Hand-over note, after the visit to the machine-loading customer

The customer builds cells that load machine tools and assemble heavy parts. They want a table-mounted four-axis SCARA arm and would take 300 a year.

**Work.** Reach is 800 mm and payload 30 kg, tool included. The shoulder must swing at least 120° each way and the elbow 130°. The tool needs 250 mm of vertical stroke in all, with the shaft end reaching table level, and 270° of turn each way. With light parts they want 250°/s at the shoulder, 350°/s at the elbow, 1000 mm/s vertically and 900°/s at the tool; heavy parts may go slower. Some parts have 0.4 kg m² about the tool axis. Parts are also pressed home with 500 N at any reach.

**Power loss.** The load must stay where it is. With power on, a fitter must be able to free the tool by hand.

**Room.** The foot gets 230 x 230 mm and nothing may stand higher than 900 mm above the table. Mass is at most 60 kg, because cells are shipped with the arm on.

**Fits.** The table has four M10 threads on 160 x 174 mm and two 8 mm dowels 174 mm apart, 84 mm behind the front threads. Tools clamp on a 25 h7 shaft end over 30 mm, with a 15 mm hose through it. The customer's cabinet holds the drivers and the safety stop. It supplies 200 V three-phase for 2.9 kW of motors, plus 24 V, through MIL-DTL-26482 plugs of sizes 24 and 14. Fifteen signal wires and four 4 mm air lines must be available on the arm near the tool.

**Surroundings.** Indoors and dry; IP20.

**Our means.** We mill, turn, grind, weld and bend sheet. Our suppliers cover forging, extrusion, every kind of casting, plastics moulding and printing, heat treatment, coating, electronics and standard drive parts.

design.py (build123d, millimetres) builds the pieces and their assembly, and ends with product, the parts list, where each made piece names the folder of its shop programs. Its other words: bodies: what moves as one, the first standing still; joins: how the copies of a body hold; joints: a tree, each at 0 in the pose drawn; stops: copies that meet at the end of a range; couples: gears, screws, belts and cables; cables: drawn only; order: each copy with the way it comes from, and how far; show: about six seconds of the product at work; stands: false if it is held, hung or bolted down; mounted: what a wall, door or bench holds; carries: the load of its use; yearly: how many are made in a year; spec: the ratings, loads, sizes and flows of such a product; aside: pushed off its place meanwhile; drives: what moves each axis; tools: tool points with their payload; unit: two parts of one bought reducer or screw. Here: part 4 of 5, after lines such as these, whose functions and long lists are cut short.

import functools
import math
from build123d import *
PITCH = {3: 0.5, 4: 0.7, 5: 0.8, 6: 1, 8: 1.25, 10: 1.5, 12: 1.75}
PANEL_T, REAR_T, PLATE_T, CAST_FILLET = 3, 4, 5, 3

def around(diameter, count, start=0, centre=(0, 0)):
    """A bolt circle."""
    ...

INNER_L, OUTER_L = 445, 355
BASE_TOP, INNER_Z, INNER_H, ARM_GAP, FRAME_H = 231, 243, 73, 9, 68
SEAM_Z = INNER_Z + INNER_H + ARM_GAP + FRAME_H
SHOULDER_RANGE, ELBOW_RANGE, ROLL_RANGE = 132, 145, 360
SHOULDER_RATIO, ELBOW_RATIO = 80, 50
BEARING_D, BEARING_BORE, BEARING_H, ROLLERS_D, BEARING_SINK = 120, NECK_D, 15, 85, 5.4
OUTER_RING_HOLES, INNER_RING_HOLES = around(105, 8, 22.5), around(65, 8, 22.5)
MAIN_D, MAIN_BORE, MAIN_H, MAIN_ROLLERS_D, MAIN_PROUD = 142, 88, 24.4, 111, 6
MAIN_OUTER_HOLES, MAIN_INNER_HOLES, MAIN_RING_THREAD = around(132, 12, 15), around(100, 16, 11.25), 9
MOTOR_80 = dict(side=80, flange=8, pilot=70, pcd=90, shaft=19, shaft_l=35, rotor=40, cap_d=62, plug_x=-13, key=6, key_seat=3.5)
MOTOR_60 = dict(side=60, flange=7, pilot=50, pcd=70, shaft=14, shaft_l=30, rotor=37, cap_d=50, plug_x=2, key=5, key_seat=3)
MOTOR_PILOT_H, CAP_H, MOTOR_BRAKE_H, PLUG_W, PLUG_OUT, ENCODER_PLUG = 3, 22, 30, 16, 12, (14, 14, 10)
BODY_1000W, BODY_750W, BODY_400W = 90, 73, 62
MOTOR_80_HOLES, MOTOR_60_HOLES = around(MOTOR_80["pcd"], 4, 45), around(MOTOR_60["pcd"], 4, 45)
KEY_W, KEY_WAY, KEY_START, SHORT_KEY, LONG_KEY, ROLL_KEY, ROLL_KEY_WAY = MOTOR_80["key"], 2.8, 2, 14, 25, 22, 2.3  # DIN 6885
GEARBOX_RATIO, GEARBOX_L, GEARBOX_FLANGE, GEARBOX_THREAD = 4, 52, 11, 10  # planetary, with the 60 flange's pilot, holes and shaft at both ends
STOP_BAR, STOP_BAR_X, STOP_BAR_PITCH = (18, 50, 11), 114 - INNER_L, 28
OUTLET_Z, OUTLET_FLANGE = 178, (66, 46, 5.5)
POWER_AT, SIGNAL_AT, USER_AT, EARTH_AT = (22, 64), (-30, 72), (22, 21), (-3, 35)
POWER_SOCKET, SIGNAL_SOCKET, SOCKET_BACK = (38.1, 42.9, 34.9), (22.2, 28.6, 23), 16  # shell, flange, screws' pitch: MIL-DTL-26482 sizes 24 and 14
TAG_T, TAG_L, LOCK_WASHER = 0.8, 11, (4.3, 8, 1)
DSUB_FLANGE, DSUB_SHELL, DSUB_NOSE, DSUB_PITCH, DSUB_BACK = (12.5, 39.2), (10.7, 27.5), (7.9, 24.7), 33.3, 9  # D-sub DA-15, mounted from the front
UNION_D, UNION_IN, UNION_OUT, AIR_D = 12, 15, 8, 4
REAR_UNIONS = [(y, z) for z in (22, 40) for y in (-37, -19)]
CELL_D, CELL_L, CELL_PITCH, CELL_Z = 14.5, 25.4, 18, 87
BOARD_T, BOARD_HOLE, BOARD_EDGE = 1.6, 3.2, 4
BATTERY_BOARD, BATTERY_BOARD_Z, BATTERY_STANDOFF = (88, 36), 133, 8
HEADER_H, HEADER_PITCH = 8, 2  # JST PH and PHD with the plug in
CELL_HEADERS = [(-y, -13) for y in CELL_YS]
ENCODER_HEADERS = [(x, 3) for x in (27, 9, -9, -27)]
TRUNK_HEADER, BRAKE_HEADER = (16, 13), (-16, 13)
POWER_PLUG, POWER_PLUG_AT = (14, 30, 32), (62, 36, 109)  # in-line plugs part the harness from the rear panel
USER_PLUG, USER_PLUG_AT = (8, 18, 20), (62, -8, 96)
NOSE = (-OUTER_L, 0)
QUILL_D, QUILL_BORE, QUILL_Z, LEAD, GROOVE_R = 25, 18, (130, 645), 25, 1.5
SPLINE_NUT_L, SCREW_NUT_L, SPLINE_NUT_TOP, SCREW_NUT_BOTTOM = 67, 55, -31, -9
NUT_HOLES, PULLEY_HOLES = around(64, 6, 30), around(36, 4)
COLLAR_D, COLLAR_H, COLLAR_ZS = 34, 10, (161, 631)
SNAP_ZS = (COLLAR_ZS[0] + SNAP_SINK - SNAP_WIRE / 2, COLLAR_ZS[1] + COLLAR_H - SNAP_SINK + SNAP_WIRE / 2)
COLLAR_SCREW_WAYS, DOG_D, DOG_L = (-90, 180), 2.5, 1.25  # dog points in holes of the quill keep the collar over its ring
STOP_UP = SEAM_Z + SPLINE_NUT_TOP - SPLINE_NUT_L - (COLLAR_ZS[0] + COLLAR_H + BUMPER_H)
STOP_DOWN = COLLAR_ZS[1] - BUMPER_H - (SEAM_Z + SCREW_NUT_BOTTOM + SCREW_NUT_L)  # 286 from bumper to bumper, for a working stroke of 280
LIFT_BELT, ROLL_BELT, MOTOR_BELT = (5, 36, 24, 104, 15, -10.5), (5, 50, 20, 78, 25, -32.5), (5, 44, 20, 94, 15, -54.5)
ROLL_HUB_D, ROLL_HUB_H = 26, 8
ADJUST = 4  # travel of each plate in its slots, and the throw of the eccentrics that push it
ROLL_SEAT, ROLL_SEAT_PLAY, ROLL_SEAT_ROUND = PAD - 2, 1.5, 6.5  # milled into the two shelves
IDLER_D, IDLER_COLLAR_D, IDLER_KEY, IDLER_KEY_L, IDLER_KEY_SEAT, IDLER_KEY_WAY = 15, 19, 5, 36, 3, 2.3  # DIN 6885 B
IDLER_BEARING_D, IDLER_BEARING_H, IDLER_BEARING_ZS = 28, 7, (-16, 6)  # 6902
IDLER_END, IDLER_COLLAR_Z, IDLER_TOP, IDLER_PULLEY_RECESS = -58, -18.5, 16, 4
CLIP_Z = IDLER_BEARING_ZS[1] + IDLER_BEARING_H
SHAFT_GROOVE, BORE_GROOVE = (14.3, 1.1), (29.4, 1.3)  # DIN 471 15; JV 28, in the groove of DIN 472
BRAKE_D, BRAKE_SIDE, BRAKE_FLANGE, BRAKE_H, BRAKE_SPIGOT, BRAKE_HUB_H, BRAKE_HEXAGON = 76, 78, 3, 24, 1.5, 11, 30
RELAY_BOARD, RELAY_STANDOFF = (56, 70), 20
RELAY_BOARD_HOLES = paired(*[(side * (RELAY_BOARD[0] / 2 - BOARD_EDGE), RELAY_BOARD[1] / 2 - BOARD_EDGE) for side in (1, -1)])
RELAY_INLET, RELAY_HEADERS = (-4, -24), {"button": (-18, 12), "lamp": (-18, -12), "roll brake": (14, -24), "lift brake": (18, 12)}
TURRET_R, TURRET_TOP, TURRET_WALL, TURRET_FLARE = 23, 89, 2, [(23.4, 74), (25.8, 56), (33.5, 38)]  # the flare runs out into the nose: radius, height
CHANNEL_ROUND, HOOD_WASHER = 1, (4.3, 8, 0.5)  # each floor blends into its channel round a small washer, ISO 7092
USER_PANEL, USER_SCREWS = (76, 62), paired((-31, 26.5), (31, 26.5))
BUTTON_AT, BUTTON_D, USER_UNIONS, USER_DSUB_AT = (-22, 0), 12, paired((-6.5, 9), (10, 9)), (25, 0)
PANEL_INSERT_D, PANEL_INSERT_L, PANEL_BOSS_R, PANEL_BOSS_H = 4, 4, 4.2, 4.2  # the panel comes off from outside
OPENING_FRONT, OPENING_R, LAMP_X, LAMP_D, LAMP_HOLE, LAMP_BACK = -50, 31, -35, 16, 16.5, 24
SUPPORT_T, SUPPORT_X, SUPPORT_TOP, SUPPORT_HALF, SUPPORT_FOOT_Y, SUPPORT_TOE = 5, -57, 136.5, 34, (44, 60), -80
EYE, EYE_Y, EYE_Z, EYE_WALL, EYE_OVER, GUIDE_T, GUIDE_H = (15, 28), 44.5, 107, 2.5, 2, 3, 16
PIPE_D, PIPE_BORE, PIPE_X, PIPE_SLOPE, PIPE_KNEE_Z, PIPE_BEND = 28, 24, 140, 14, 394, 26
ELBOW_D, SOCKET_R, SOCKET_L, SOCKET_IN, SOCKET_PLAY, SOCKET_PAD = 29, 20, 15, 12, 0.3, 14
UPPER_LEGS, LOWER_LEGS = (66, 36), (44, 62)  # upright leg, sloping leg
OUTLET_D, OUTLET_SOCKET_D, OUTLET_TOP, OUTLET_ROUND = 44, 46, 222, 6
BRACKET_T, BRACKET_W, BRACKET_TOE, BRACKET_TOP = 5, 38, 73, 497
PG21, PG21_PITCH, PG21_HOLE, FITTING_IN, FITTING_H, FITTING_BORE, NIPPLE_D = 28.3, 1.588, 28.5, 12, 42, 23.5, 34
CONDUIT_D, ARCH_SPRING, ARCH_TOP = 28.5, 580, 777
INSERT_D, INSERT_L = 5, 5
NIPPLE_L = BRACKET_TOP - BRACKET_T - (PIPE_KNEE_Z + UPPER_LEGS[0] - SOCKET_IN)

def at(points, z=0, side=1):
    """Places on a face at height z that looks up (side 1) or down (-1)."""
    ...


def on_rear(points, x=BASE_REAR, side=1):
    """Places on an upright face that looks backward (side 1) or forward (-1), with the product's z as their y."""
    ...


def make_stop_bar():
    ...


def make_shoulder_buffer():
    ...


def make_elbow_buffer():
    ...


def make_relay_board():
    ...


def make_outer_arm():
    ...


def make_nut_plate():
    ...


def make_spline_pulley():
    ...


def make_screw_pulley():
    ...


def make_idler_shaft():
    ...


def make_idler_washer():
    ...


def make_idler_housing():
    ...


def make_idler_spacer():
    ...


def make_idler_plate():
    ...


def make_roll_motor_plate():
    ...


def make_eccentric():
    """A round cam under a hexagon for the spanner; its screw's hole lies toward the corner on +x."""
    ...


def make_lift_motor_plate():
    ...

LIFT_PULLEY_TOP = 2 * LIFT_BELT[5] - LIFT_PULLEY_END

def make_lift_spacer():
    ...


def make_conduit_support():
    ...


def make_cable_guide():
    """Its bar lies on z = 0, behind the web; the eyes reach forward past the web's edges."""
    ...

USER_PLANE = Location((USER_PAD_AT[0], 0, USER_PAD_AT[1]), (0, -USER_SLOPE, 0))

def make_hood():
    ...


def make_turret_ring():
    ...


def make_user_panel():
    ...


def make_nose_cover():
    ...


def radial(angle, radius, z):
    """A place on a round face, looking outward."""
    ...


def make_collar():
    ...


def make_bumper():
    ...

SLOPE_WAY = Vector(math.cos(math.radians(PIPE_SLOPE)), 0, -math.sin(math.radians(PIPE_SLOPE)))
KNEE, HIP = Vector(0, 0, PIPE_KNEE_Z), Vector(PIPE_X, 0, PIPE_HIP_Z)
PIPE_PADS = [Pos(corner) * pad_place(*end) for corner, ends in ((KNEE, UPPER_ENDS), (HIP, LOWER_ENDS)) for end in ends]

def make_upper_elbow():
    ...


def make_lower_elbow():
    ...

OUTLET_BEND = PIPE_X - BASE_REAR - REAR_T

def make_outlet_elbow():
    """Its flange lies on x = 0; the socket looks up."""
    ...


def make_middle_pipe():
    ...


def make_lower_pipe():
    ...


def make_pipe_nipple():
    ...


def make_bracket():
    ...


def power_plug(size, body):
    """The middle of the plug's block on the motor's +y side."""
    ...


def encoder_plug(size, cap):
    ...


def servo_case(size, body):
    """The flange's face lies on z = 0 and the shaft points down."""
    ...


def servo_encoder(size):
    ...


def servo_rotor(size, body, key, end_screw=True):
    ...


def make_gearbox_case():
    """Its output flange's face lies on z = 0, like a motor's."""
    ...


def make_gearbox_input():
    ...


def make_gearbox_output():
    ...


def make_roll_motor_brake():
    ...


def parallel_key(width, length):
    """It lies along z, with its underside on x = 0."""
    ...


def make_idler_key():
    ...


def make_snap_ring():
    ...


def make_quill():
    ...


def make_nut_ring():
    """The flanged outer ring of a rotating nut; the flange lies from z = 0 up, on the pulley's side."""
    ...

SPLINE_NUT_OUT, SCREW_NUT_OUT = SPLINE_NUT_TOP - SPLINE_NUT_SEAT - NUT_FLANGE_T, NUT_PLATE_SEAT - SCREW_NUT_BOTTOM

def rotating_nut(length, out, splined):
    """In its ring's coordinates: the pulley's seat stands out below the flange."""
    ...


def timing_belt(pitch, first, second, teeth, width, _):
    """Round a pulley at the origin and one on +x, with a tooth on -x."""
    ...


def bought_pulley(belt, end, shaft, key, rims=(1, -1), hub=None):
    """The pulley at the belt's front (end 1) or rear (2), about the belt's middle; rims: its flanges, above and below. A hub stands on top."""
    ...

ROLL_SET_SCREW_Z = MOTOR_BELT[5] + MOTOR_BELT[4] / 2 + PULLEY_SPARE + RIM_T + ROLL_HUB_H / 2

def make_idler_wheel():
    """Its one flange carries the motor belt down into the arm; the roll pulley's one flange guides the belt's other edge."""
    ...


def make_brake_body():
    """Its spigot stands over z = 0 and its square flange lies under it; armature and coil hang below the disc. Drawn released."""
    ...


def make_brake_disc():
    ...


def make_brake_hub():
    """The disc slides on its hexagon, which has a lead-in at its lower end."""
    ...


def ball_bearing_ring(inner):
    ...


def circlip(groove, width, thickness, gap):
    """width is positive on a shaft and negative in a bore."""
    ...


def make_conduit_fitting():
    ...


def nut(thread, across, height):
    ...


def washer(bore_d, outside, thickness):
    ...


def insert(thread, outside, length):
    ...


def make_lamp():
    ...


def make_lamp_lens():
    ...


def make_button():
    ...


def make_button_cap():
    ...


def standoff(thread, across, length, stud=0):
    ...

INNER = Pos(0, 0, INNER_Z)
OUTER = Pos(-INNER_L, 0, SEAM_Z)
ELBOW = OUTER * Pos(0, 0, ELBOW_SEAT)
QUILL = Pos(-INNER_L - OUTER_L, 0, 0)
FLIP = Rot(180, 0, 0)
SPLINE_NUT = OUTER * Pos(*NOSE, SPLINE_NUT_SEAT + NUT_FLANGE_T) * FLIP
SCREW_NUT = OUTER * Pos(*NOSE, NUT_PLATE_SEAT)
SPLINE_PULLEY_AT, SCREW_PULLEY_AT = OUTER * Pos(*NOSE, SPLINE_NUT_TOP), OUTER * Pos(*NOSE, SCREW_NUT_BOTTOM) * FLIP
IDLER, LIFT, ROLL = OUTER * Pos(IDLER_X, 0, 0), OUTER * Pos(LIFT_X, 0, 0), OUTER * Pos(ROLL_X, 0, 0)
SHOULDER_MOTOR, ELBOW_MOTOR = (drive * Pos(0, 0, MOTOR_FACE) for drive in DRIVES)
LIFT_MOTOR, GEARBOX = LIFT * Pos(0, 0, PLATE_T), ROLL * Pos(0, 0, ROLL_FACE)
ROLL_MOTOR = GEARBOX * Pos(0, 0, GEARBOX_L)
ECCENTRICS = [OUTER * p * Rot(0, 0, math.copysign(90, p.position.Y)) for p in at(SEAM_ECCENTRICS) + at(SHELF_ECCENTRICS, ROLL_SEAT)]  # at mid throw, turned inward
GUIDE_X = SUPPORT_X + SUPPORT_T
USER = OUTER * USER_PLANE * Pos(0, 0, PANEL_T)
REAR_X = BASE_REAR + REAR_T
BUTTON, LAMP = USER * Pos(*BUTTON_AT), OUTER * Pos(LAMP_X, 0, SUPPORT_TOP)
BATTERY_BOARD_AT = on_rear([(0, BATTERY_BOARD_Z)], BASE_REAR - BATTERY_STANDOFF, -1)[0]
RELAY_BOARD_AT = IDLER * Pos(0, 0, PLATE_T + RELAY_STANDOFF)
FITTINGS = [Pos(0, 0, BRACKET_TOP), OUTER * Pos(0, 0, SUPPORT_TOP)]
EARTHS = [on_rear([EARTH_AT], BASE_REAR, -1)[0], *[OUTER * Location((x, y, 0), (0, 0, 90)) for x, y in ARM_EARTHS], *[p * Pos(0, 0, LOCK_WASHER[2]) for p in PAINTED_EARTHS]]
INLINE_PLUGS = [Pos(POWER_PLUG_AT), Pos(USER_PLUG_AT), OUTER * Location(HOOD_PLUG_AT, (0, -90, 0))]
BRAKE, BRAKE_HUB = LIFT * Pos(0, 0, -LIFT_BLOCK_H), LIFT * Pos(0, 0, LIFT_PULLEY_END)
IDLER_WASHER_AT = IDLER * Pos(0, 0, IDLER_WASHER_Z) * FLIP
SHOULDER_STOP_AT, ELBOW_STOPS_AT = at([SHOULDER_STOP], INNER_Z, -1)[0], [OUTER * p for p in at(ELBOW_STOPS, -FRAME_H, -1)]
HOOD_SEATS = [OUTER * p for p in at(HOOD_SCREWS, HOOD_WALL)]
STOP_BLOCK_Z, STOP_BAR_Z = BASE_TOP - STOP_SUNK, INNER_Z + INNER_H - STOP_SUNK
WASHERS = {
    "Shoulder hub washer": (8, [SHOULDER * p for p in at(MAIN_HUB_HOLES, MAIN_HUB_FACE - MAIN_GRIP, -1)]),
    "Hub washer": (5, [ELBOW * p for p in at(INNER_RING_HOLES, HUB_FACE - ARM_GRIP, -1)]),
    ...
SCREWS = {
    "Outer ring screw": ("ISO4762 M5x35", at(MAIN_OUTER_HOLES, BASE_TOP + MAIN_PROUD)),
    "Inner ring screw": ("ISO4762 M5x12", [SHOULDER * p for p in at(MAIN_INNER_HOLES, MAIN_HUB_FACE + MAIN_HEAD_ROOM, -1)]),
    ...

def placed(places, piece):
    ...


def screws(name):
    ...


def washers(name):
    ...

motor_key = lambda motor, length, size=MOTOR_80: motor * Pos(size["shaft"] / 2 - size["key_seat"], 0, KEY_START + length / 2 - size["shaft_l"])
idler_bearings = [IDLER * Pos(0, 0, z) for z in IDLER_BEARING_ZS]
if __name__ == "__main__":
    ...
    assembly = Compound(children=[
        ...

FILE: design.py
        Pos(STOP_BAR_X, 0, STOP_BAR_Z) * make_stop_bar(),  # Stop bar-1
        SHOULDER_STOP_AT * make_shoulder_buffer(),  # Shoulder buffer-1
        *placed(ELBOW_STOPS_AT, make_elbow_buffer()),  # Elbow buffer
        OUTER * make_outer_arm(),  # Outer arm-1
        SPLINE_NUT * make_nut_ring(),  # Spline nut ring-1
        SPLINE_NUT * rotating_nut(SPLINE_NUT_L, SPLINE_NUT_OUT, True),  # Spline nut-1
        SPLINE_PULLEY_AT * make_spline_pulley(),  # Spline pulley-1
        OUTER * Pos(*NOSE) * make_nut_plate(),  # Nut plate-1
        SCREW_NUT * make_nut_ring(),  # Screw nut ring-1
        SCREW_NUT * rotating_nut(SCREW_NUT_L, SCREW_NUT_OUT, False),  # Screw nut-1
        SCREW_PULLEY_AT * make_screw_pulley(),  # Screw pulley-1
        QUILL * make_quill(),  # Quill-1
        *placed([QUILL * Location((0, 0, COLLAR_ZS[0] + COLLAR_H), (0, 0, 90)) * FLIP, QUILL * Pos(0, 0, COLLAR_ZS[1])], make_collar()),  # Collar
        *placed([QUILL * Pos(0, 0, z) for z in SNAP_ZS], make_snap_ring()),  # Snap ring
        *placed([QUILL * Pos(0, 0, COLLAR_ZS[0] + COLLAR_H)] + [QUILL * Pos(0, 0, z) * FLIP for z in COLLAR_ZS], make_bumper()),  # Bumper
        OUTER * Pos(*NOSE, -FRAME_H) * make_nose_cover(),  # Nose cover-1
        IDLER * make_idler_plate(),  # Idler plate-1
        IDLER * make_idler_housing(),  # Idler housing-1
        *placed(idler_bearings, ball_bearing_ring(False)),  # Idler bearing outer ring
        *placed(idler_bearings, ball_bearing_ring(True)),  # Idler bearing inner ring
        idler_bearings[0] * Pos(0, 0, IDLER_BEARING_H) * make_idler_spacer(),  # Idler spacer-1
        IDLER * Pos(0, 0, CLIP_Z) * circlip(BORE_GROOVE[0], -2.9, 1.2, 5.4),  # Bore circlip-1
        IDLER * make_idler_shaft(),  # Idler shaft-1
        IDLER * Pos(0, 0, CLIP_Z) * circlip(SHAFT_GROOVE[0], 2.2, 1, 3.6),  # Shaft circlip-1
        IDLER * Pos(IDLER_D / 2 - IDLER_KEY_SEAT, 0, IDLER_END) * make_idler_key(),  # Idler key-1
        IDLER * Pos(0, 0, ROLL_BELT[5]) * bought_pulley(ROLL_BELT, 2, IDLER_D, (IDLER_KEY, IDLER_KEY_WAY)),  # Idler pinion-1
        IDLER * Pos(0, 0, MOTOR_BELT[5]) * make_idler_wheel(),  # Idler wheel-1
        IDLER_WASHER_AT * make_idler_washer(),  # Idler washer-1
        *placed([IDLER * p for p in at(RELAY_BOARD_HOLES, PLATE_T)], standoff(3, 5.5, RELAY_STANDOFF, 6)),  # Long standoff
        RELAY_BOARD_AT * make_relay_board(),  # Relay board-1
        LIFT * make_lift_motor_plate(),  # Lift motor plate-1
        LIFT_MOTOR * servo_case(MOTOR_80, BODY_750W),  # Lift motor-1
        LIFT_MOTOR * servo_rotor(MOTOR_80, BODY_750W, LONG_KEY),  # Lift rotor-1
        LIFT_MOTOR * Pos(0, 0, BODY_750W) * servo_encoder(MOTOR_80),  # Lift encoder-1
        motor_key(LIFT_MOTOR, LONG_KEY) * parallel_key(KEY_W, LONG_KEY),  # Lift key-1
        LIFT * Pos(0, 0, LIFT_PULLEY_TOP) * make_lift_spacer(),  # Lift spacer-1
        LIFT * Pos(0, 0, LIFT_BELT[5]) * bought_pulley(LIFT_BELT, 2, MOTOR_80["shaft"], (KEY_W, KEY_WAY)),  # Lift pulley-1
        BRAKE * make_brake_body(),  # Lift brake-1
        BRAKE * make_brake_disc(),  # Lift brake disc-1
        BRAKE_HUB * make_brake_hub(),  # Lift brake hub-1
        ROLL * Pos(0, 0, ROLL_SEAT) * make_roll_motor_plate(),  # Roll motor plate-1
        *placed([p * Pos(-ADJUST / 2, 0) for p in ECCENTRICS], make_eccentric()),  # Eccentric
        GEARBOX * make_gearbox_case(),  # Roll gearbox-1
        GEARBOX * make_gearbox_input(),  # Roll gearbox input-1
        GEARBOX * make_gearbox_output(),  # Roll gearbox output-1
        *placed([motor_key(p, ROLL_KEY, MOTOR_60) for p in (ROLL_MOTOR, GEARBOX)], parallel_key(MOTOR_60["key"], ROLL_KEY)),  # Roll key
        ROLL_MOTOR * servo_case(MOTOR_60, BODY_400W),  # Roll motor-1
        ROLL_MOTOR * servo_rotor(MOTOR_60, BODY_400W, ROLL_KEY, end_screw=False),  # Roll rotor-1
        ROLL_MOTOR * Pos(0, 0, BODY_400W) * make_roll_motor_brake(),  # Roll brake-1
        ROLL_MOTOR * Pos(0, 0, BODY_400W + MOTOR_BRAKE_H) * servo_encoder(MOTOR_60),  # Roll encoder-1
        ROLL * Pos(0, 0, MOTOR_BELT[5]) * bought_pulley(MOTOR_BELT, 2, MOTOR_60["shaft"], (MOTOR_60["key"], ROLL_KEY_WAY), [1], (ROLL_HUB_D, ROLL_HUB_H)),  # Roll pulley-1
        OUTER * Pos(*NOSE, LIFT_BELT[5]) * timing_belt(*LIFT_BELT),  # Lift belt-1
        OUTER * Pos(*NOSE, ROLL_BELT[5]) * timing_belt(*ROLL_BELT),  # Roll belt-1
        IDLER * Pos(0, 0, MOTOR_BELT[5]) * timing_belt(*MOTOR_BELT),  # Roll motor belt-1
        OUTER * make_conduit_support(),  # Conduit support-1
        OUTER * on_rear([(0, EYE_Z)], GUIDE_X)[0] * make_cable_guide(),  # Cable guide-1
        LAMP * make_lamp(),  # Lamp-1
        LAMP * Pos(0, 0, 2.5) * make_lamp_lens(),  # Lamp lens-1
        LAMP * Pos(0, 0, -SUPPORT_T) * FLIP * nut(LAMP_D, 20, 4),  # Lamp nut-1
        *placed(FITTINGS, make_conduit_fitting()),  # Conduit fitting
        FITTINGS[1] * Pos(0, 0, -SUPPORT_T) * FLIP * nut(PG21, 36, 5),  # Conduit nut-1
        OUTER * make_hood(),  # Hood-1
        OUTER * Pos(*NOSE, TURRET_TOP) * make_turret_ring(),  # Turret ring-1
        OUTER * USER_PLANE * make_user_panel(),  # User panel-1
        *placed([USER * p for p in at(USER_SCREWS, -PANEL_T)], insert(3, PANEL_INSERT_D, PANEL_INSERT_L)),  # Panel insert
        BUTTON * make_button(),  # Brake button-1
        BUTTON * Pos(0, 0, 1.5) * make_button_cap(),  # Brake button cap-1
        BUTTON * Pos(0, 0, -PANEL_T) * FLIP * nut(BUTTON_D, 14, 3),  # Brake button nut-1
        Location() * make_bracket(),  # Bracket-1
        Pos(0, 0, BRACKET_TOP - BRACKET_T - NIPPLE_L) * make_pipe_nipple(),  # Pipe nipple-1
        Pos(KNEE) * make_upper_elbow(),  # Upper elbow-1
        Plane(KNEE + SLOPE_WAY * (UPPER_LEGS[1] - SOCKET_IN), z_dir=SLOPE_WAY).location * make_middle_pipe(),  # Middle pipe-1
        Pos(HIP) * make_lower_elbow(),  # Lower elbow-1
        Pos(PIPE_X, 0, OUTLET_TOP - SOCKET_IN) * make_lower_pipe(),  # Lower pipe-1
        Pos(REAR_X, 0, OUTLET_Z) * make_outlet_elbow(),  # Outlet elbow-1
        *placed(PIPE_PADS, insert(4, INSERT_D, INSERT_L)),  # Insert
        *washers("Shoulder hub washer"),  # Shoulder hub washer
        *washers("Hub washer"),  # Hub washer
        *washers("Plate washer"),  # Plate washer
        *washers("Roll plate washer"),  # Roll plate washer
        *placed(HOOD_SEATS, washer(*HOOD_WASHER)),  # Hood washer
        *washers("Outlet washer"),  # Outlet washer
        *washers("Pipe washer"),  # Pipe washer
        *screws("Outer ring screw"),  # Outer ring screw
        *screws("Inner ring screw"),  # Inner ring screw
        *screws("Bearing screw"),  # Bearing screw
        *screws("Flexspline screw"),  # Flexspline screw
        *screws("Circular spline screw"),  # Circular spline screw
        *screws("Flange screw"),  # Flange screw
        *screws("Motor screw"),  # Motor screw
        *screws("Shaft end screw"),  # Shaft end screw
        *screws("Shoulder hub screw"),  # Shoulder hub screw
        *screws("Hub screw"),  # Hub screw
        *screws("Top plate screw"),  # Top plate screw
        *screws("Stop block screw"),  # Stop block screw
        *screws("Stop bar screw"),  # Stop bar screw
        *screws("Shoulder stop bolt"),  # Shoulder stop bolt
        *screws("Elbow stop bolt"),  # Elbow stop bolt
        *screws("Cover screw"),  # Cover screw
        *screws("Spline nut screw"),  # Spline nut screw
        *screws("Screw nut screw"),  # Screw nut screw
        *screws("Pulley screw"),  # Pulley screw
        *screws("Nut plate screw"),  # Nut plate screw
        *screws("Plate screw"),  # Plate screw
        *screws("Idler housing screw"),  # Idler housing screw
        *screws("Idler end screw"),  # Idler end screw
        *screws("Lift motor screw"),  # Lift motor screw
        *screws("Brake screw"),  # Brake screw
        *screws("Roll motor screw"),  # Roll motor screw
        *screws("Gearbox screw"),  # Gearbox screw
        *screws("Eccentric screw"),  # Eccentric screw
        *screws("Guide screw"),  # Guide screw
        *screws("Roll plate screw"),  # Roll plate screw
        *screws("Pulley set screw"),  # Pulley set screw
        *screws("Collar screw"),  # Collar screw
        *screws("Support screw"),  # Support screw
        *screws("Hood screw"),  # Hood screw
        *screws("Nose cover screw"),  # Nose cover screw
        *screws("User panel screw"),  # User panel screw
        *screws("Socket screw"),  # Socket screw
        *screws("Clip screw"),  # Clip screw
        *screws("Board screw"),  # Board screw
        *screws("Earth screw"),  # Earth screw
        *screws("Arm earth screw"),  # Arm earth screw
        *screws("Rear panel screw"),  # Rear panel screw
        *screws("Outlet screw"),  # Outlet screw
        *screws("Bracket screw"),  # Bracket screw
        *screws("Pipe screw"),  # Pipe screw
    ])


# ================= Cable ways: the conduit, and all that it and the covers hide
def run(body, corners, d):
    """A cable's points along straights, with bends of a little over three diameters."""
    corners = [Vector(c) for c in corners]
    ways = [(b - a).normalized() for a, b in zip(corners, corners[1:])]
    points = [(corners[0], ways[0])]
    for corner, before, after in zip(corners[1:], ways, ways[1:]):
        reach = BEND_RATIO * d * math.tan(math.radians(before.get_angle(after)) / 2)
        points += [(corner - before * reach, before), (corner + after * reach, after)]
    return [(body, point, way) for point, way in points + [(corners[-1], ways[-1])]]


BEND_RATIO = 3.2
PIPE_MOUTH, HOOD_MOUTH = Vector(REAR_X, 0, OUTLET_Z), FITTINGS[1].position - Vector(0, 0, FITTING_IN / 2)
ARCH = [("inner arm", Vector(INNER_L / 2 * (math.cos(a) - 1), 0, ARCH_SPRING + (ARCH_TOP - ARCH_SPRING) * math.sin(a)),
         Vector(-INNER_L / 2 * math.sin(a), 0, (ARCH_TOP - ARCH_SPRING) * math.cos(a)).normalized()) for a in map(math.radians, (20, 55, 90, 125, 160))]
CONDUIT = [("base", FITTINGS[0].position + Vector(0, 0, FITTING_H), Vector(0, 0, 1)), *ARCH, ("outer arm", FITTINGS[1].position + Vector(0, 0, FITTING_H), Vector(0, 0, -1))]
PIPE_WAY = [("base", Vector(PIPE_X, 0, OUTLET_Z + OUTLET_BEND), Vector(0, 0, 1))] + run("base", [(PIPE_X, 0, OUTLET_TOP), HIP, KNEE, (0, 0, BRACKET_TOP)], PIPE_BEND / BEND_RATIO)[1:]


def cable(d, finish, points):
    return {"d": d, "finish": finish, "through": [[body, [round(v, 2) for v in point], [round(v, 4) for v in way]] for body, point, way in points]}


def lead(d, finish, body, *corners):
    return cable(d, finish, run(body, corners, d))


def trunk(d, finish, lane, rise, level, *corners):
    """From the corners of its rise in the base up the pipe and over the arch into the hood; lane is its radius and angle in the bundle."""
    u, v = around(2 * lane[0], 1, lane[1])[0]
    aside = lambda point, way: point + Vector(way.Z * u, v, -way.X * u)
    mouth, drop = aside(PIPE_MOUTH, Vector(1, 0, 0)), aside(HOOD_MOUTH, Vector(0, 0, -1))
    return cable(d, finish, run("base", [*rise, (Vector(rise[-1]).X, mouth.Y, mouth.Z), mouth], d)
                 + [(body, aside(point, way), way) for body, point, way in PIPE_WAY + CONDUIT]
                 + run("outer arm", [drop, (drop.X, drop.Y, SEAM_Z + level), *corners], d))


def spot(place, x=0, y=0, z=0):
    return (place * Pos(x, y, z)).position


def in_hood(*points):
    return [spot(OUTER, *point) for point in points]


def through_eye(y, z, end):
    """Straight through an eye of the cable guide, and on beside the roll motor to x = end."""
    return in_hood((GUIDE_X + 14, y, z), (end, y, z))


def forward(point, x):
    return point, Vector(x, point.Y, point.Z)


def from_above(point, level):
    return Vector(point.X, point.Y, SEAM_Z + level), point


def into_plug(start, end):
    """From a socket of the rear panel forward, and up into an in-line plug."""
    return start, (end.X, end.Y, start.Z), end


def out_of_plug(start, x):
    return start, start + Vector(0, 0, 8), start + Vector(x - start.X, -6, 28)


def under_panel(point, back, drop):
    """The last corner and the end of a line that rises into a fitting of the user panel."""
    return spot(USER, *point, -back - drop), spot(USER, *point, -back)


POWER_D, ENCODER_D, USER_D, LEAD_D, CORE_LANE, RIM_LANE = 6, 4, 5, 3, 3.5, 9.1
POWER_PINS = [Vector(REAR_X - SOCKET_BACK, y, z) for y, z in around(20, 4, 45, POWER_AT)]
POWER_INS, POWER_OUTS = ([spot(INLINE_PLUGS[0], x, y, side * POWER_PLUG[2] / 2) for x, y in ((-2, -9), (-2, 0), (-2, 9), (4, -4.5))] for side in (-1, 1))
USER_INS, USER_OUTS = ([spot(plug, z=side * USER_PLUG[2] / 2) for plug in INLINE_PLUGS[1:]] for side in (-1, 1))
EARTH_D, EARTH_LANE, EARTH_COLOUR = 2.5, 5.5, "#b5c42a plastic"
EARTH_PINS = [Vector(REAR_X - SOCKET_BACK, POWER_AT[0], POWER_AT[1] - drop) for drop in (0, 14)]
EARTH_ENDS = [spot(tag, 0, TAG_L, 2.5) for tag in EARTHS]
BOARD_PLUGS = [spot(BATTERY_BOARD_AT, *p, BOARD_T + HEADER_H) for p in (*ENCODER_HEADERS, TRUNK_HEADER, BRAKE_HEADER, *CELL_HEADERS)]
RELAY_PLUGS = [spot(RELAY_BOARD_AT, *p, BOARD_T + HEADER_H) for p in (RELAY_INLET, *RELAY_HEADERS.values())]
REAR_AIR = [Vector(REAR_X - UNION_IN, y, z) for y, z in REAR_UNIONS]
POWER_TOP, ENCODER_BACK = Vector(0, 1, PLUG_W / 2), Vector(ENCODER_PLUG[0] / 2, 2, 0)
SHOULDER_POWER = spot(SHOULDER_MOTOR, *power_plug(MOTOR_80, BODY_1000W) + Vector(PLUG_W / 2, 0, 0))
SHOULDER_ENCODER = spot(SHOULDER_MOTOR, *encoder_plug(MOTOR_80, BODY_1000W) + ENCODER_BACK)
ELBOW_POWER, LIFT_POWER = (spot(motor, *power_plug(MOTOR_80, BODY_750W) + POWER_TOP) for motor in (ELBOW_MOTOR, LIFT_MOTOR))
ELBOW_ENCODER, LIFT_ENCODER = (spot(motor, *encoder_plug(MOTOR_80, BODY_750W) + ENCODER_BACK) for motor in (ELBOW_MOTOR, LIFT_MOTOR))
ROLL_POWER = spot(ROLL_MOTOR, *power_plug(MOTOR_60, BODY_400W) + POWER_TOP)
ROLL_ENCODER = spot(ROLL_MOTOR, *encoder_plug(MOTOR_60, BODY_400W + MOTOR_BRAKE_H) + ENCODER_BACK)
ROLL_BRAKE, LIFT_BRAKE = spot(ROLL_MOTOR, -14, -33, BODY_400W + MOTOR_BRAKE_H / 2), spot(BRAKE, -BRAKE_D / 2, 0, -BRAKE_H / 2)
NOTCH_X = LIFT_BRAKE.X - 10


# ================= Product
SETS = SCREWS | WASHERS


def copies(name, first=1, last=None):
    """Copies by their numbers; without numbers, a whole set of screws or washers."""
    return [f"{name}-{k}" for k in range(first, (last or len(SETS[name][1])) + 1)]


def share(name, n, parts=2):
    """The nth joint's share of a set of screws."""
    each = len(SETS[name][1]) // parts
    return copies(name, (n - 1) * each + 1, n * each)


def made(folder, material, finish):
    return {"folder": folder, "material": material, "finish": finish}


def bought(name, finish, material, grams, threads=(), **more):
    return {"bought": name, "finish": finish, "material": material, "grams": grams, **({"threads": list(threads)} if threads else {}), **more}


def thread(d, start, end, point=(0, 0), male=False, pitch=None):
    return {"male": male, "d": d, "pitch": pitch or PITCH[d], "from": [*point, start], "to": [*point, end]}


def panel_nut(d, pitch, across, height, grams):
    return bought(f"panel nut M{d} x {pitch}, {across} across flats", "nickel", "brass", grams, [thread(d, 0, height, pitch=pitch)])


def servo(joint, name, size, grams, end_screw=True):
    case, rotor, encoder = grams
    end = [thread(6, -size["shaft_l"], 16 - size["shaft_l"])] if end_screw else []
    return {f"{joint} motor": bought(name, "black paint", "aluminium", case), f"{joint} rotor": bought(name, "steel", "steel", rotor, end),
            f"{joint} encoder": bought(name, "dark grey plastic", "PBT-GF30", encoder)}


def strain_wave(joint, ratio, torque):
    name = f"strain wave reducer, cup component set 32, {ratio} to 1, {torque} N m, Oldham coupling with bore 19, boss drilled for 8 M8"
    return {f"{joint} {part}": bought(name, "steel", "steel", grams) for part, grams in (("circular spline", 445), ("flexspline", 178), ("wave generator", 267))}


def put(what, way=None, travel=40):
    what = [what] if isinstance(what, str) else what
    return {"put": what, "from": [round(v, 4) for v in way], "travel": travel} if way else {"put": what}


def group(name, *steps):
    return {"group": name, "steps": list(steps)}

def slipped_on(belt, slack, travel):
    """An endless belt comes up from below, so far off its place that it passes the pulley's flange."""
    return {"put": [belt], "path": [[slack, 0, 0], [0, 0, -travel]]}


def motor_of(joint, *more):
    return [f"{joint} {part}-1" for part in ("motor", "rotor", "encoder", *more)]


def outward(place):
    return tuple(spot(place, z=1) - place.position)


def each_its_way(name, first=1, last=None, travel=12):
    return [put(copy, outward(place), travel) for copy, place in zip(copies(name, first, last), SETS[name][1][first - 1:])]


ABOVE, BELOW, BEHIND, AHEAD, PANEL_OUT = (0, 0, 1), (0, 0, -1), (1, 0, 0), (-1, 0, 0), outward(USER)
PANEL_IN = tuple(-v for v in PANEL_OUT)


def drive_steps(joint, n, motor_side, arm_side):
    """The shoulder's or the elbow's gear and motor, built into its housing behind the bearing and the hub."""
    return [put(f"Hub dowel-{n}", arm_side, 10), put(f"{joint} flexspline-1", motor_side, 80), put(f"Clamp ring-{n}", motor_side, 70), put(share("Flexspline screw", n), motor_side, 80),
            put(f"O-ring-{2 * n - 1}", motor_side, 50), put(f"{joint} circular spline-1", motor_side, 50), put(share("Circular spline screw", n), motor_side, 60),
            put(f"O-ring-{2 * n}", motor_side),
            group(f"{joint} input", put(f"Motor flange-{n}"), put(f"Shaft seal-{n}", motor_side, 15), put(motor_of(joint), motor_side), put(share("Motor screw", n), motor_side, 100),
                  put(f"Seal sleeve-{n}", arm_side), put(f"Wave generator key-{n}", BEHIND, 8), put(f"{joint} wave generator-1", arm_side, 25),
                  put(f"End washer-{n}", arm_side, 10), put(f"Shaft end screw-{n}", arm_side, 20)),
            put(f"@{joint} input", motor_side, 60), put(share("Flange screw", n), motor_side, 50)]


def output_of(joint, n):
    return [f"{joint} flexspline-1", f"Clamp ring-{n}", *share("Flexspline screw", n), f"Hub dowel-{n}"]


def input_of(joint, n):
    return [f"{joint} rotor-1", f"{joint} wave generator-1", f"Seal sleeve-{n}", f"Wave generator key-{n}", f"End washer-{n}", f"Shaft end screw-{n}"]


def hinge(name, on, moves, place, span=None):
    return {"name": name, "type": "hinge", "on": on, "moves": moves, "at": list(place.position), "axis": [0, 0, 1], **({"range": [-span, span]} if span else {})}


WHITE, WHITE_PLASTIC, BLACK_PLASTIC = "#efeeeb paint", "#efeeeb plastic", "#1b1b1d plastic"
CAST_ALLOY, BAR_ALLOY, SHEET, PLATE = "aluminium A356", "aluminium 6061-T6", "steel DC01", "mild steel S235"
SCREW_FINISH = {"Cover screw": WHITE, "Hood screw": "zinc steel", "Nose cover screw": "zinc steel", "User panel screw": "zinc steel", "Pipe screw": "zinc steel",
                "Earth screw": "zinc steel", "Arm earth screw": "zinc steel"}
MAIN_BEARING = "bolted crossed roller bearing 88 x 142 x 24.4, preloaded, static 65.4 kN, sealed on both sides"
CROSSED_ROLLER = "bolted crossed roller bearing 55 x 120 x 15, static 29.5 kN, sealed on both sides"
BALL_SCREW, BALL_SPLINE = "ball screw spline shaft 25 x 25, hollow, 515 long, ends machined, with rotating screw nut, 8 kN", "rotating ball spline nut 25, 125 N m"
ROLL_SERVO = "AC servo motor 400 W 200 V 2.5 A, 60 flange, 1.27 N m, 5000 rpm, rotor 0.58 kg cm2, keyway, with 24 V holding brake and absolute encoder"
ROLL_GEARBOX = f"planetary gearbox 60, {GEARBOX_RATIO} to 1, 25 N m, backlash 5 arcmin, radial load 750 N, keyed bore and shaft 14"
LIFT_BRAKE_NAME, UNION = "thin spring-applied holding brake for 80 flange servos, 3.2 N m, 24 V 0.5 A, bore 19, 76 x 24", "bulkhead push-in union for 4 mm tube, M12 x 1, 10 bar"
LAMP_NAME, BUTTON_NAME = "LED signal lamp 24 V 20 mA, 16 mm, yellow dome", "panel push button 12 mm, black, momentary, 24 V 2 A, with plug-in lead"
MOTOR_PARTS = [f"{joint} {part}-1" for joint in ("Elbow", "Lift", "Roll") for part in ("motor", "encoder")]
ON_BATTERY_BOARD = [*copies("Two-way plug", 1, 4), *copies("Six-way plug", 1, 4), "Seven-way plug-1", "Trunk plug-1"]
ON_RELAY_BOARD = ["Two-way plug-5", "Three-way plug-1", "Four-way plug-1", "Five-way plug-1", "Seven-way plug-2"]

product = {
    "name": "Four-axis SCARA arm, 800 mm, 30 kg",
    "yearly": 300,
    "pieces": {
        "Base": made("base", "cast iron", WHITE),
        "Top plate": made("top_plate", "cast iron", WHITE),
        "Inner arm": made("inner_arm", CAST_ALLOY, WHITE),
        "Outer arm": made("outer_arm", CAST_ALLOY, WHITE),
        "Arm cover": made("arm_cover", "aluminium 5052-H32", WHITE),
        "Hood": made("hood", "ABS V0", WHITE_PLASTIC),
        "Nose cover": made("nose_cover", "ABS", WHITE_PLASTIC),
        "Turret ring": made("turret_ring", "PA12", "dark grey plastic"),
        "Stop block": made("stop_block", PLATE, "zinc steel"),
        "Stop bar": made("stop_bar", PLATE, "blackened steel"),
        "Shoulder buffer": made("shoulder_buffer", "TPU", BLACK_PLASTIC),
        "Elbow buffer": made("elbow_buffer", "TPU", BLACK_PLASTIC),
        "Rear panel": made("rear_panel", PLATE, "zinc steel"),
        "Outlet plate": made("outlet_plate", PLATE, "zinc steel"),
        "User panel": made("user_panel", SHEET, "#c4c5c7 paint"),
        "Battery clip": made("battery_clip", "PA12", BLACK_PLASTIC),
        "Battery board": made("battery_board", "FR4", "green plastic"),
        "Relay board": made("relay_board", "FR4", "green plastic"),
        "Motor flange": made("motor_flange", BAR_ALLOY, "aluminium"),
        "Output hub": made("output_hub", "steel C45", "blackened steel"),
        "Shoulder hub": made("shoulder_hub", "steel C45", "blackened steel"),
        "Clamp ring": made("clamp_ring", "steel C45", "blackened steel"),
        "End washer": made("end_washer", PLATE, "blackened steel"),
        "Seal sleeve": made("seal_sleeve", "bearing steel 100Cr6", "steel"),
        "Nut plate": made("nut_plate", BAR_ALLOY, "aluminium"),
        "Spline pulley": made("spline_pulley", BAR_ALLOY, "aluminium"),
        "Screw pulley": made("screw_pulley", BAR_ALLOY, "aluminium"),
        "Collar": made("collar", "free-cutting steel 11SMnPb30", "zinc steel"),
        "Bumper": made("bumper", "TPU", "#8d8d8f plastic"),
        "Idler shaft": made("idler_shaft", "steel C45", "steel"),
        "Idler housing": made("idler_housing", BAR_ALLOY, "aluminium"),
        "Idler spacer": made("idler_spacer", BAR_ALLOY, "aluminium"),
        "Idler washer": made("idler_washer", PLATE, "zinc steel"),
        "Lift spacer": made("lift_spacer", "free-cutting steel 11SMnPb30", "blackened steel"),
        "Idler plate": made("idler_plate", PLATE, "zinc steel"),
        "Lift motor plate": made("lift_motor_plate", BAR_ALLOY, "aluminium"),
        "Roll motor plate": made("roll_motor_plate", PLATE, "zinc steel"),
        "Eccentric": made("eccentric", "free-cutting steel 11SMnPb30", "blackened steel"),
        "Conduit support": made("conduit_support", PLATE, WHITE),
        "Cable guide": made("cable_guide", "PA12", BLACK_PLASTIC),
        "Bracket": made("bracket", PLATE, WHITE),
        "Pipe nipple": made("pipe_nipple", "acetal (POM)", BLACK_PLASTIC),
        "Middle pipe": made("middle_pipe", "PVC", BLACK_PLASTIC),
        "Lower pipe": made("lower_pipe", "PVC", BLACK_PLASTIC),
        "Upper elbow": made("upper_elbow", "PA12", BLACK_PLASTIC),
        "Lower elbow": made("lower_elbow", "PA12", BLACK_PLASTIC),
        "Outlet elbow": made("outlet_elbow", "PA12", BLACK_PLASTIC),

        **servo("Shoulder", "AC servo motor 1 kW 200 V 6 A, 80 flange, 3.18 N m, with absolute encoder", MOTOR_80, (2050, 800, 150)),
        **servo("Elbow", "AC servo motor 750 W 200 V 4.4 A, 80 flange, 2.39 N m, with absolute encoder", MOTOR_80, (1650, 650, 150)),
        **servo("Lift", "AC servo motor 750 W 200 V 4.4 A, 80 flange, 2.39 N m, long keyway, with absolute encoder", MOTOR_80, (1650, 650, 150)),
        **servo("Roll", ROLL_SERVO, MOTOR_60, (620, 390, 110), end_screw=False),
        "Roll brake": bought(ROLL_SERVO, "black paint", "steel", 400),
        "Roll gearbox": bought(ROLL_GEARBOX, "aluminium", "steel", 720, [thread(5, a, b, p) for p in MOTOR_60_HOLES for a, b in ((0, GEARBOX_THREAD), (GEARBOX_L, GEARBOX_L - GEARBOX_THREAD))]),
        "Roll gearbox input": bought(ROLL_GEARBOX, "steel", "steel", 75),
        "Roll gearbox output": bought(ROLL_GEARBOX, "steel", "steel", 115),
        "Lift brake": bought(LIFT_BRAKE_NAME, "zinc steel", "steel", 600),
        "Lift brake disc": bought(LIFT_BRAKE_NAME, "dark grey plastic", "steel", 50),
        "Lift brake hub": bought(LIFT_BRAKE_NAME, "steel", "steel", 40),
        **strain_wave("Shoulder", SHOULDER_RATIO, 118),
        **strain_wave("Elbow", ELBOW_RATIO, 76),
        "Shoulder bearing outer ring": bought(MAIN_BEARING, "blackened steel", "steel", 970),
        "Shoulder bearing inner ring": bought(MAIN_BEARING, "steel", "steel", 690, [thread(5, MAIN_H, MAIN_H - MAIN_RING_THREAD, p) for p in MAIN_INNER_HOLES]),
        "Bearing outer ring": bought(CROSSED_ROLLER, "blackened steel", "steel", 631),
        "Bearing inner ring": bought(CROSSED_ROLLER, "steel", "steel", 369, [thread(5, 0, BEARING_H, p) for p in INNER_RING_HOLES]),
        "Shaft seal": bought("rotary shaft seal 25 x 40 x 7, type A, fkm", "black rubber", "rubber FKM", 11.8),
        "Output seal": bought("rotary shaft seal 55 x 85 x 8, type A, nbr", "black rubber", "rubber NBR", 55),
        "O-ring": {"bought": "ORING 84x1.5"},
        "Quill": bought(BALL_SCREW, "#9a9a9c paint", "steel", 850),
        "Screw nut": bought(BALL_SCREW, "steel", "steel", 290, [thread(5, -SCREW_NUT_OUT, 9 - SCREW_NUT_OUT, p) for p in PULLEY_HOLES]),
        "Screw nut ring": bought(BALL_SCREW, "steel", "steel", 220),
        "Spline nut": bought(BALL_SPLINE, "steel", "steel", 290, [thread(5, -SPLINE_NUT_OUT, 9 - SPLINE_NUT_OUT, p) for p in PULLEY_HOLES]),
        "Spline nut ring": bought(BALL_SPLINE, "steel", "steel", 220),
        "Snap ring": bought("round wire snap ring DIN 7993 A25, wire 2, open 4", "blackened steel", "spring steel", 1.8, flexible=True),
        "Lift belt": bought("timing belt GT3 5MGT, 15 wide, endless, 520 long, 104 teeth", "black rubber", "rubber", 32, flexible=True),
        "Roll belt": bought("timing belt GT3 5MGT, carbon cord, 25 wide, endless, 390 long, 78 teeth", "black rubber", "rubber", 40, flexible=True),
        "Roll motor belt": bought("timing belt GT3 5MGT, 15 wide, endless, 470 long, 94 teeth", "black rubber", "rubber", 29, flexible=True),
        "Lift pulley": bought("timing pulley 5MGT, 24 teeth, 15 mm belt, no hub, finish-bored 19, keyway", "aluminium", "aluminium", 38),
        "Idler pinion": bought("timing pulley 5MGT, 20 teeth, 25 mm belt, steel, no hub, finish-bored 15, keyway", "steel", "steel", 110),
        "Idler wheel": bought("timing pulley 5MGT, 44 teeth, 15 mm belt, one flange, finish-bored 15, keyway", "aluminium", "aluminium", 120),
        "Roll pulley": bought("timing pulley 5MGT, 20 teeth, 15 mm belt, steel, one flange, finish-bored 14, keyway", "steel", "steel", 92,
                              [{"male": False, "d": 4, "pitch": PITCH[4], "from": list(spot(radial(a, MOTOR_60["shaft"] / 2, ROLL_SET_SCREW_Z - MOTOR_BELT[5]))),
                                "to": list(spot(radial(a, ROLL_HUB_D / 2, ROLL_SET_SCREW_Z - MOTOR_BELT[5])))} for a in (0, 90)]),
        "Idler bearing outer ring": {"bought": "BEARING 6902"},
        "Idler bearing inner ring": {"bought": "BEARING 6902"},
        "Bore circlip": bought("bore circlip with inverted lugs, type JV 28 x 1.2, groove 29.4 x 1.3", "blackened steel", "spring steel", 1.8, flexible=True),
        "Shaft circlip": bought("shaft circlip DIN 471 15 x 1, groove 14.3 x 1.1", "blackened steel", "spring steel", 0.7, flexible=True),
        "Wave generator key": bought("round-ended key 6 x 6 x 14 to DIN 6885, C45", "steel", "steel", 3.6),
        "Lift key": bought("round-ended key 6 x 6 x 25 to DIN 6885, C45", "steel", "steel", 6.7),
        "Roll key": bought("round-ended key 5 x 5 x 22 to DIN 6885, C45", "steel", "steel", 4.1),
        "Idler key": bought("square-ended key 5 x 5 x 36 to DIN 6885 B, C45", "steel", "steel", 7.1),
        **{name: {"bought": f"ISO7089 M{size}"} for name, (size, _) in WASHERS.items()},
        "Hood washer": bought("small plain washer ISO 7092, 4.3 x 8 x 0.5", "zinc steel", "steel", 0.14),
        "Earth washer": bought("serrated lock washer DIN 6798 A 4.3", "zinc steel", "spring steel", 0.2),  # drawn plain, as pressed
        "Dowel": {"bought": "ISO2338 6x16"},
        "Hub dowel": {"bought": "ISO2338 8x10"},
        "Insert": {"bought": "INSERT M4x5"},
        "Panel insert": {"bought": "INSERT M3x4"},
        "Short standoff": bought("male-female hexagon standoff M3 x 8 + 4, 5.5 across flats, brass", "nickel", "brass", 1.6,
                                 [thread(3, BATTERY_STANDOFF, BATTERY_STANDOFF - 6), thread(3, 0, -4, male=True)]),
        "Long standoff": bought("male-female hexagon standoff M3 x 20 + 6, 5.5 across flats, brass", "nickel", "brass", 4.4,
                                [thread(3, RELAY_STANDOFF, RELAY_STANDOFF - 6), thread(3, 0, -6, male=True)]),
        "Power socket": bought("flanged circular connector MIL-DTL-26482 24-19, keyed, 19 pins, earth pin leading, 600 V 23 A", "nickel", "aluminium", 65),
        "Signal socket": bought("flanged circular connector MIL-DTL-26482 14-19, keyed, 19 pins, 600 V 7.5 A", "nickel", "aluminium", 22),
        "User socket": bought("D-sub DA-15 panel connector, 30 V 1 A", "nickel", "steel", 9),
        "Jack post": bought("D-sub female screw lock, 4-40 UNC inside, M3 x 5 stud, 5 across flats", "nickel", "brass", 0.9, [thread(3, 0, -5, male=True)]),
        "Power plug": bought("in-line crimp connector, 15 ways, keyed and latched, with its plug, 600 V 19 A", BLACK_PLASTIC, "PA6", 18),
        "User plug": bought("in-line crimp connector, 16 ways, keyed and latched, with its plug, 3 A", BLACK_PLASTIC, "PA6", 4),
        "Two-way plug": bought("JST PH connector, 2 ways, keyed, with its plug, 2 A", "white plastic", "PA6", 0.3),
        "Three-way plug": bought("JST PH connector, 3 ways, keyed, with its plug, 2 A", "white plastic", "PA6", 0.4),
        "Four-way plug": bought("JST PH connector, 4 ways, keyed, with its plug, 2 A", "white plastic", "PA6", 0.5),
        "Five-way plug": bought("JST PH connector, 5 ways, keyed, with its plug, 2 A", "white plastic", "PA6", 0.6),
        "Six-way plug": bought("JST PH connector, 6 ways, keyed, with its plug, 2 A", "white plastic", "PA6", 0.7),
        "Seven-way plug": bought("JST PH connector, 7 ways, keyed, with its plug, 2 A", "white plastic", "PA6", 0.8),
        "Trunk plug": bought("JST PHD connector, 18 ways, keyed, with its plug, 3 A", "white plastic", "PA6", 1.5),
        "Encoder battery": bought("lithium thionyl chloride primary cell ER14250, 3.6 V 1.2 Ah, with two-core lead and plug", "purple plastic", "steel", 10),
        "Earth tag": bought("ring terminal M4, 1.5 mm2", "tin", "copper", 1),
        "Air union": bought(UNION, "nickel", "brass", 14, [thread(UNION_D, 0, -UNION_IN, male=True, pitch=1)]),
        "Air union collar": bought(UNION, "#3c78d2 plastic", "acetal (POM)", 0.3),
        "Air union nut": panel_nut(UNION_D, 1, 14, 3, 1.4),
        "Lamp": bought(LAMP_NAME, "#d9d9d6 plastic", "PC", 8, [thread(LAMP_D, 0, -12, male=True, pitch=1)]),
        "Lamp lens": bought(LAMP_NAME, "#dbe23c plastic", "PC", 2),
        "Lamp nut": panel_nut(LAMP_D, 1, 20, 4, 4.9),
        "Brake button": bought(BUTTON_NAME, "nickel", "brass", 9, [thread(BUTTON_D, 0, -10, male=True, pitch=0.75)]),
        "Brake button cap": bought(BUTTON_NAME, BLACK_PLASTIC, "PC", 0.5),
        "Brake button nut": panel_nut(BUTTON_D, 0.75, 14, 3, 1.4),
        "Conduit fitting": bought("swivel fitting PG21 for 28.5 mm corrugated conduit", BLACK_PLASTIC, "PA6", 22, [thread(PG21, 0, -FITTING_IN, male=True, pitch=PG21_PITCH)]),
        "Conduit nut": bought("lock nut PG21, 36 across flats", BLACK_PLASTIC, "PA6", 3, [thread(PG21, 0, 5, pitch=PG21_PITCH)]),
        **{name: {"bought": standard, "finish": SCREW_FINISH.get(name, "blackened steel")} for name, (standard, _) in SCREWS.items()},
        "Collar screw": bought("dog point set screw ISO 4028 M4 x 5, 45H", "zinc steel", "steel", 0.3, [thread(4, 0, DOG_L - 5, male=True)]),
    },
    "bodies": {
        "base": ["Base-1"],
        "shoulder rotor": input_of("Shoulder", 1),
        "inner arm": ["Inner arm-1", *copies("Arm cover", 1, 3), "Stop bar-1", "Shoulder buffer-1", *output_of("Shoulder", 1), *output_of("Elbow", 2),
                      "Shoulder hub-1", "Shoulder bearing inner ring-1", "Output hub-1", "Bearing inner ring-1",
                      *[c for name in ("Cover screw", "Stop bar screw", "Shoulder stop bolt", "Inner ring screw", "Shoulder hub washer", "Shoulder hub screw", "Hub washer", "Hub screw")
                        for c in copies(name)]],
        "outer arm": ["Outer arm-1", *copies("Elbow stop bolt"), "Bearing outer ring-1", "Elbow circular spline-1", "O-ring-3", "O-ring-4", *MOTOR_PARTS,
                      *[c for name in ("Circular spline screw", "Flange screw", "Motor screw", "Board screw", "Earth screw") for c in share(name, 2)],
                      *[f"{name}-1" for name in ("Spline nut ring", "Nut plate", "Screw nut ring", "Nose cover", "Idler plate", "Idler housing", "Idler spacer", "Bore circlip", "Relay board",
                                                 "Lift motor plate", "Lift brake", "Roll motor plate", "Roll gearbox", "Roll brake", "Lift belt", "Roll belt", "Roll motor belt", "Conduit support", "Cable guide", "Lamp",
                                                 "Lamp lens", "Lamp nut", "Conduit nut", "Hood", "Turret ring", "User panel", "Brake button", "Brake button cap", "Brake button nut")],
                      *[f"{name}-2" for name in ("Motor flange", "Shaft seal", "Output seal", "User socket", "User plug", "Conduit fitting")],
                      *[c for name in ("Long standoff", "Roll plate washer", "Panel insert") for c in copies(name, 1, 4)],
                      *[c for name in ("Air union", "Air union collar", "Air union nut") for c in copies(name, 5, 8)],
                      *[c for name in ("Bearing", "Spline nut", "Screw nut", "Nut plate", "Plate", "Idler housing", "Lift motor", "Brake", "Roll motor", "Roll plate", "Support", "Hood",
                                       "Nose cover", "User panel", "Arm earth", "Gearbox", "Eccentric", "Guide") for c in copies(f"{name} screw")],
                      *copies("Idler bearing outer ring", 1, 2), *copies("Elbow buffer", 1, 2), *copies("Plate washer"), *copies("Hood washer", 1, 4), *ON_RELAY_BOARD,
                      *copies("Jack post", 3, 4), *copies("Earth tag", 2, 5), *copies("Earth washer", 2, 7), *copies("Eccentric", 1, 6)],
        "elbow rotor": input_of("Elbow", 2),
        "spline nut": ["Spline nut-1", "Spline pulley-1", *share("Pulley screw", 1)],
        "quill": ["Quill-1", *copies("Collar", 1, 2), *copies("Snap ring", 1, 2), *copies("Collar screw"), *copies("Bumper", 1, 3)],
        "screw nut": ["Screw nut-1", "Screw pulley-1", *share("Pulley screw", 2)],
        "lift rotor": ["Lift rotor-1", "Lift key-1", "Lift spacer-1", "Lift pulley-1", "Lift brake hub-1", "Lift brake disc-1", "End washer-3", "Shaft end screw-3"],
        "idler": ["Idler shaft-1", *copies("Idler bearing inner ring", 1, 2), "Shaft circlip-1", "Idler key-1", "Idler pinion-1", "Idler wheel-1", "Idler washer-1", "Idler end screw-1"],
        "roll shaft": ["Roll gearbox output-1", "Roll key-2", "Roll pulley-1", *copies("Pulley set screw")],
        "roll rotor": ["Roll rotor-1", "Roll key-1", "Roll gearbox input-1"],
    },
    "joins": [["Dowel-1", "Base-1", "press"], ["Turret ring-1", "Hood-1", "glue"],
              ["Hub dowel-1", "Shoulder hub-1", "press"], ["Hub dowel-2", "Output hub-1", "press"], ["Output seal-1", "Top plate-1", "press"], ["Output seal-2", "Outer arm-1", "press"],
              *[[f"{pipe}-1", f"{elbow} elbow-1", "glue"] for pipe, elbows in (("Middle pipe", ["Upper", "Lower"]), ("Lower pipe", ["Lower", "Outlet"])) for elbow in elbows],
              *[[f"Shaft seal-{n}", f"Motor flange-{n}", "press"] for n in (1, 2)],
              *[[ring, "Idler shaft-1", "press"] for ring in copies("Idler bearing inner ring", 1, 2)],
              *[[f"Insert-{n}", "Upper elbow-1" if n < 3 else "Lower elbow-1", "press"] for n in range(1, 5)],  # knurled and melted in
              *[[bush, "Hood-1", "press"] for bush in copies("Panel insert", 1, 4)],  # likewise
              ["Shoulder buffer-1", "Shoulder stop bolt-1", "press"], *[[f"Elbow buffer-{n}", f"Elbow stop bolt-{n}", "press"] for n in (1, 2)],
              *[[bumper, "Quill-1", "press"] for bumper in copies("Bumper", 1, 3)],  # stretched on by hand
              *[[cell, "Battery clip-1", "snap"] for cell in copies("Encoder battery", 1, 4)],
              # Each header is soldered; the lead's plug that sits in it is drawn with it as one piece
              *[[plug, "Battery board-1", "solder"] for plug in ON_BATTERY_BOARD],
              *[[plug, "Relay board-1", "solder"] for plug in ON_RELAY_BOARD]],
    "joints": [hinge("shoulder", "base", "inner arm", INNER, SHOULDER_RANGE),
               hinge("elbow", "inner arm", "outer arm", ELBOW, ELBOW_RANGE),
               hinge("roll", "outer arm", "spline nut", SPLINE_NUT, ROLL_RANGE),
               {"name": "lift", "type": "slide", "on": "spline nut", "moves": "quill", "at": list(SPLINE_NUT.position), "axis": [0, 0, 1], "range": [-STOP_DOWN, STOP_UP]},
               hinge("shoulder rotor", "base", "shoulder rotor", SHOULDER_MOTOR),
               hinge("elbow rotor", "outer arm", "elbow rotor", ELBOW_MOTOR),
               hinge("screw nut", "outer arm", "screw nut", SCREW_NUT),
               hinge("lift rotor", "outer arm", "lift rotor", LIFT_MOTOR),
               hinge("idler", "outer arm", "idler", IDLER),
               hinge("roll shaft", "outer arm", "roll shaft", GEARBOX),
               hinge("roll rotor", "outer arm", "roll rotor", ROLL_MOTOR)],
    # The shoulder's and the elbow's ranges are the controller's; their buffers meet blocks and bar just beyond. The controller keeps the lift 3 from each bumper.
    # The roll has no stop
    "stops": [{"joint": "lift", "at": STOP_UP, "between": ["Bumper-1", "Spline nut-1"]}, {"joint": "lift", "at": -STOP_DOWN, "between": ["Bumper-3", "Screw nut-1"]}],
    "couples": [{"follows": "shoulder rotor", "drive": "shoulder", "ratio": -SHOULDER_RATIO, "between": ["Shoulder wave generator-1", "Shoulder flexspline-1"], "unit": True},
                {"follows": "elbow rotor", "drive": "elbow", "ratio": ELBOW_RATIO, "between": ["Elbow wave generator-1", "Elbow flexspline-1"], "unit": True},
                # The screw nut also turns once with each turn of the roll, to keep the height; a couple names one drive
                {"follows": "screw nut", "drive": "lift", "ratio": -360 / LEAD, "between": ["Screw nut-1", "Quill-1"], "unit": True},
                {"follows": "lift rotor", "drive": "screw nut", "between": ["Lift pulley-1", "Screw pulley-1"], "belt": "Lift belt-1"},
                {"follows": "idler", "drive": "roll", "between": ["Idler pinion-1", "Spline pulley-1"], "belt": "Roll belt-1"},
                {"follows": "roll shaft", "drive": "idler", "between": ["Roll pulley-1", "Idler wheel-1"], "belt": "Roll motor belt-1"},
                {"follows": "roll rotor", "drive": "roll shaft", "ratio": GEARBOX_RATIO, "between": ["Roll gearbox input-1", "Roll gearbox output-1"], "unit": True}],
    # Shoulder and elbow: the reducers' ratings, under what their motors give. Lift: 2.39 N m x 1.5 on a lead of 25 at 90 %; its driver limits the peak to 1200 N, for the inner arm and the elbow's bearing, and its brake holds as much.
    # Roll: 1.27 N m x 22 at 87 % gives 24 N m, and top speed is 3670 rpm; its driver limits the peak to 30 N m, for the belts. A load may have 0.45 kg m2
    # about the quill, which is 16 times the rotor's inertia. Rated outputs are for pick-and-place duty.
    # The speeds are for light loads: the controller lowers speed and acceleration with the payload that is set, to keep each gear under its peak
    "drives": [{"joint": "shoulder", "by": ["Shoulder motor-1", "Shoulder rotor-1"], "rated": 118, "peak": 304, "speed": 300},
               {"joint": "elbow", "by": ["Elbow motor-1", "Elbow rotor-1"], "rated": 76, "peak": 216, "speed": 420},
               {"joint": "lift", "by": ["Lift motor-1", "Lift rotor-1"], "rated": 800, "peak": 1200, "speed": 1100, "brake": True, "with": "roll"},
               {"joint": "roll", "by": ["Roll motor-1", "Roll rotor-1"], "rated": 15, "peak": 30, "speed": 1000, "brake": True}],
    "tools": [{"on": "Quill-1", "at": [-INNER_L - OUTER_L, 0, QUILL_Z[0]], "payload_kg": 30}],
    "carries": [{"on": ["Quill-1"], "newtons": 295}],
    # Supply, all from the controller's cabinet, which fuses each rail. Its two-channel stop circuit lets the drivers brake all axes (category 1) and
    # then cuts them and the brakes' outputs; relays to short the motors' windings must still be worked out with the customer:
    #   200 V three-phase from each driver, by the pins of the 23 A power socket and a 4 x 0.75 mm2 cable: shoulder motor 6 A (18 for a second), elbow motor 4.4 A (13),
    #     lift motor 4.4 A (6.5), roll motor 2.5 A (4); protective earth from the leading pin to each motor and to the tags on rear panel, outer arm,
    #     conduit support and user panel
    #   5 V 0.6 A and a data pair for each absolute encoder, from its driver by the signal socket, the trunk plug and the battery board, which
    #     adds 3.6 V for each encoder from one cell, through a resistor and a diode that keep it from a short and from charging
    #   24 V 1.5 A by the signal socket, the battery board and the brake cable to the relay board: lift brake 0.5 A and roll brake 0.3 A, each on
    #     its own output of the controller or on the release button through a diode, and each with a 24 V clamp so that it closes at once; the lamp, 20 mA
    #   the user's 15 wires (30 V 1 A) and four air tubes (6 bar) run straight from the rear panel to the user panel
    # The harness is made up in its pipe and conduit, with the hood slipped over them, and its plugs' housings are fitted last; it unplugs at both ends.
    # With the user panel taken out and unplugged, the hood slides up the conduit for service.
    # The harness is tied to the eyes of the cable guide and has 150 mm of slack behind each panel; ties and loops aren't drawn
    "cables": [
        cable(CONDUIT_D, BLACK_PLASTIC, CONDUIT),  # it hangs free between its swivels; its middle is carried with the inner arm
        lead(POWER_D, "orange plastic", "base", *forward(POWER_PINS[2], 52), (52, SHOULDER_POWER.Y, SHOULDER_POWER.Z), SHOULDER_POWER),
        lead(ENCODER_D, "green plastic", "base", *forward(BOARD_PLUGS[0], 72), (62, SHOULDER_ENCODER.Y, SHOULDER_ENCODER.Z), SHOULDER_ENCODER),
        lead(POWER_D, "grey plastic", "base", (REAR_X - SOCKET_BACK, *SIGNAL_AT), (66, *SIGNAL_AT), *forward(BOARD_PLUGS[4], 64)[::-1]),
        *[lead(POWER_D, "orange plastic", "base", *into_plug(POWER_PINS[pin], end)) for pin, end in zip((1, 0, 3), POWER_INS)],
        lead(USER_D, "grey plastic", "base", *into_plug(Vector(REAR_X - DSUB_BACK, *USER_AT), USER_INS[0])),
        lead(EARTH_D, EARTH_COLOUR, "base", *into_plug(EARTH_PINS[0], POWER_INS[3])),
        lead(EARTH_D, EARTH_COLOUR, "base", *forward(EARTH_PINS[1], 84), (84, EARTH_AT[0], 60), (EARTH_ENDS[0].X, EARTH_AT[0], 60), EARTH_ENDS[0]),
        trunk(EARTH_D, EARTH_COLOUR, (EARTH_LANE, -120), out_of_plug(POWER_OUTS[3], 80), 111, *through_eye(-42, 101, -70), *in_hood((-113, -53, 50)), *forward(EARTH_ENDS[2], EARTH_ENDS[2].X - 14)[::-1]),
        lead(EARTH_D, EARTH_COLOUR, "outer arm", *from_above(EARTH_ENDS[4], 45)[::-1], *in_hood((-105, -48, 45)), *forward(EARTH_ENDS[2], EARTH_ENDS[2].X - 9)[::-1]),
        lead(EARTH_D, EARTH_COLOUR, "outer arm", *forward(EARTH_ENDS[1], EARTH_ENDS[1].X - 12), *in_hood((-125, 48, 35), (-235, 46, 35)),
             *[spot(EARTHS[3], 0, TAG_L + 8.5, z) for z in (30, 2.5)], EARTH_ENDS[3]),
        *[lead(2, "red plastic", "base", (plug.X + 0.5, plug.Y, CELL_Z + 20), (81, plug.Y, CELL_Z + 20), (81, plug.Y, plug.Z), plug) for plug in BOARD_PLUGS[6:]],
        trunk(POWER_D, "orange plastic", (CORE_LANE, 180), out_of_plug(POWER_OUTS[2], 65), 108, *from_above(ELBOW_POWER, 108)),
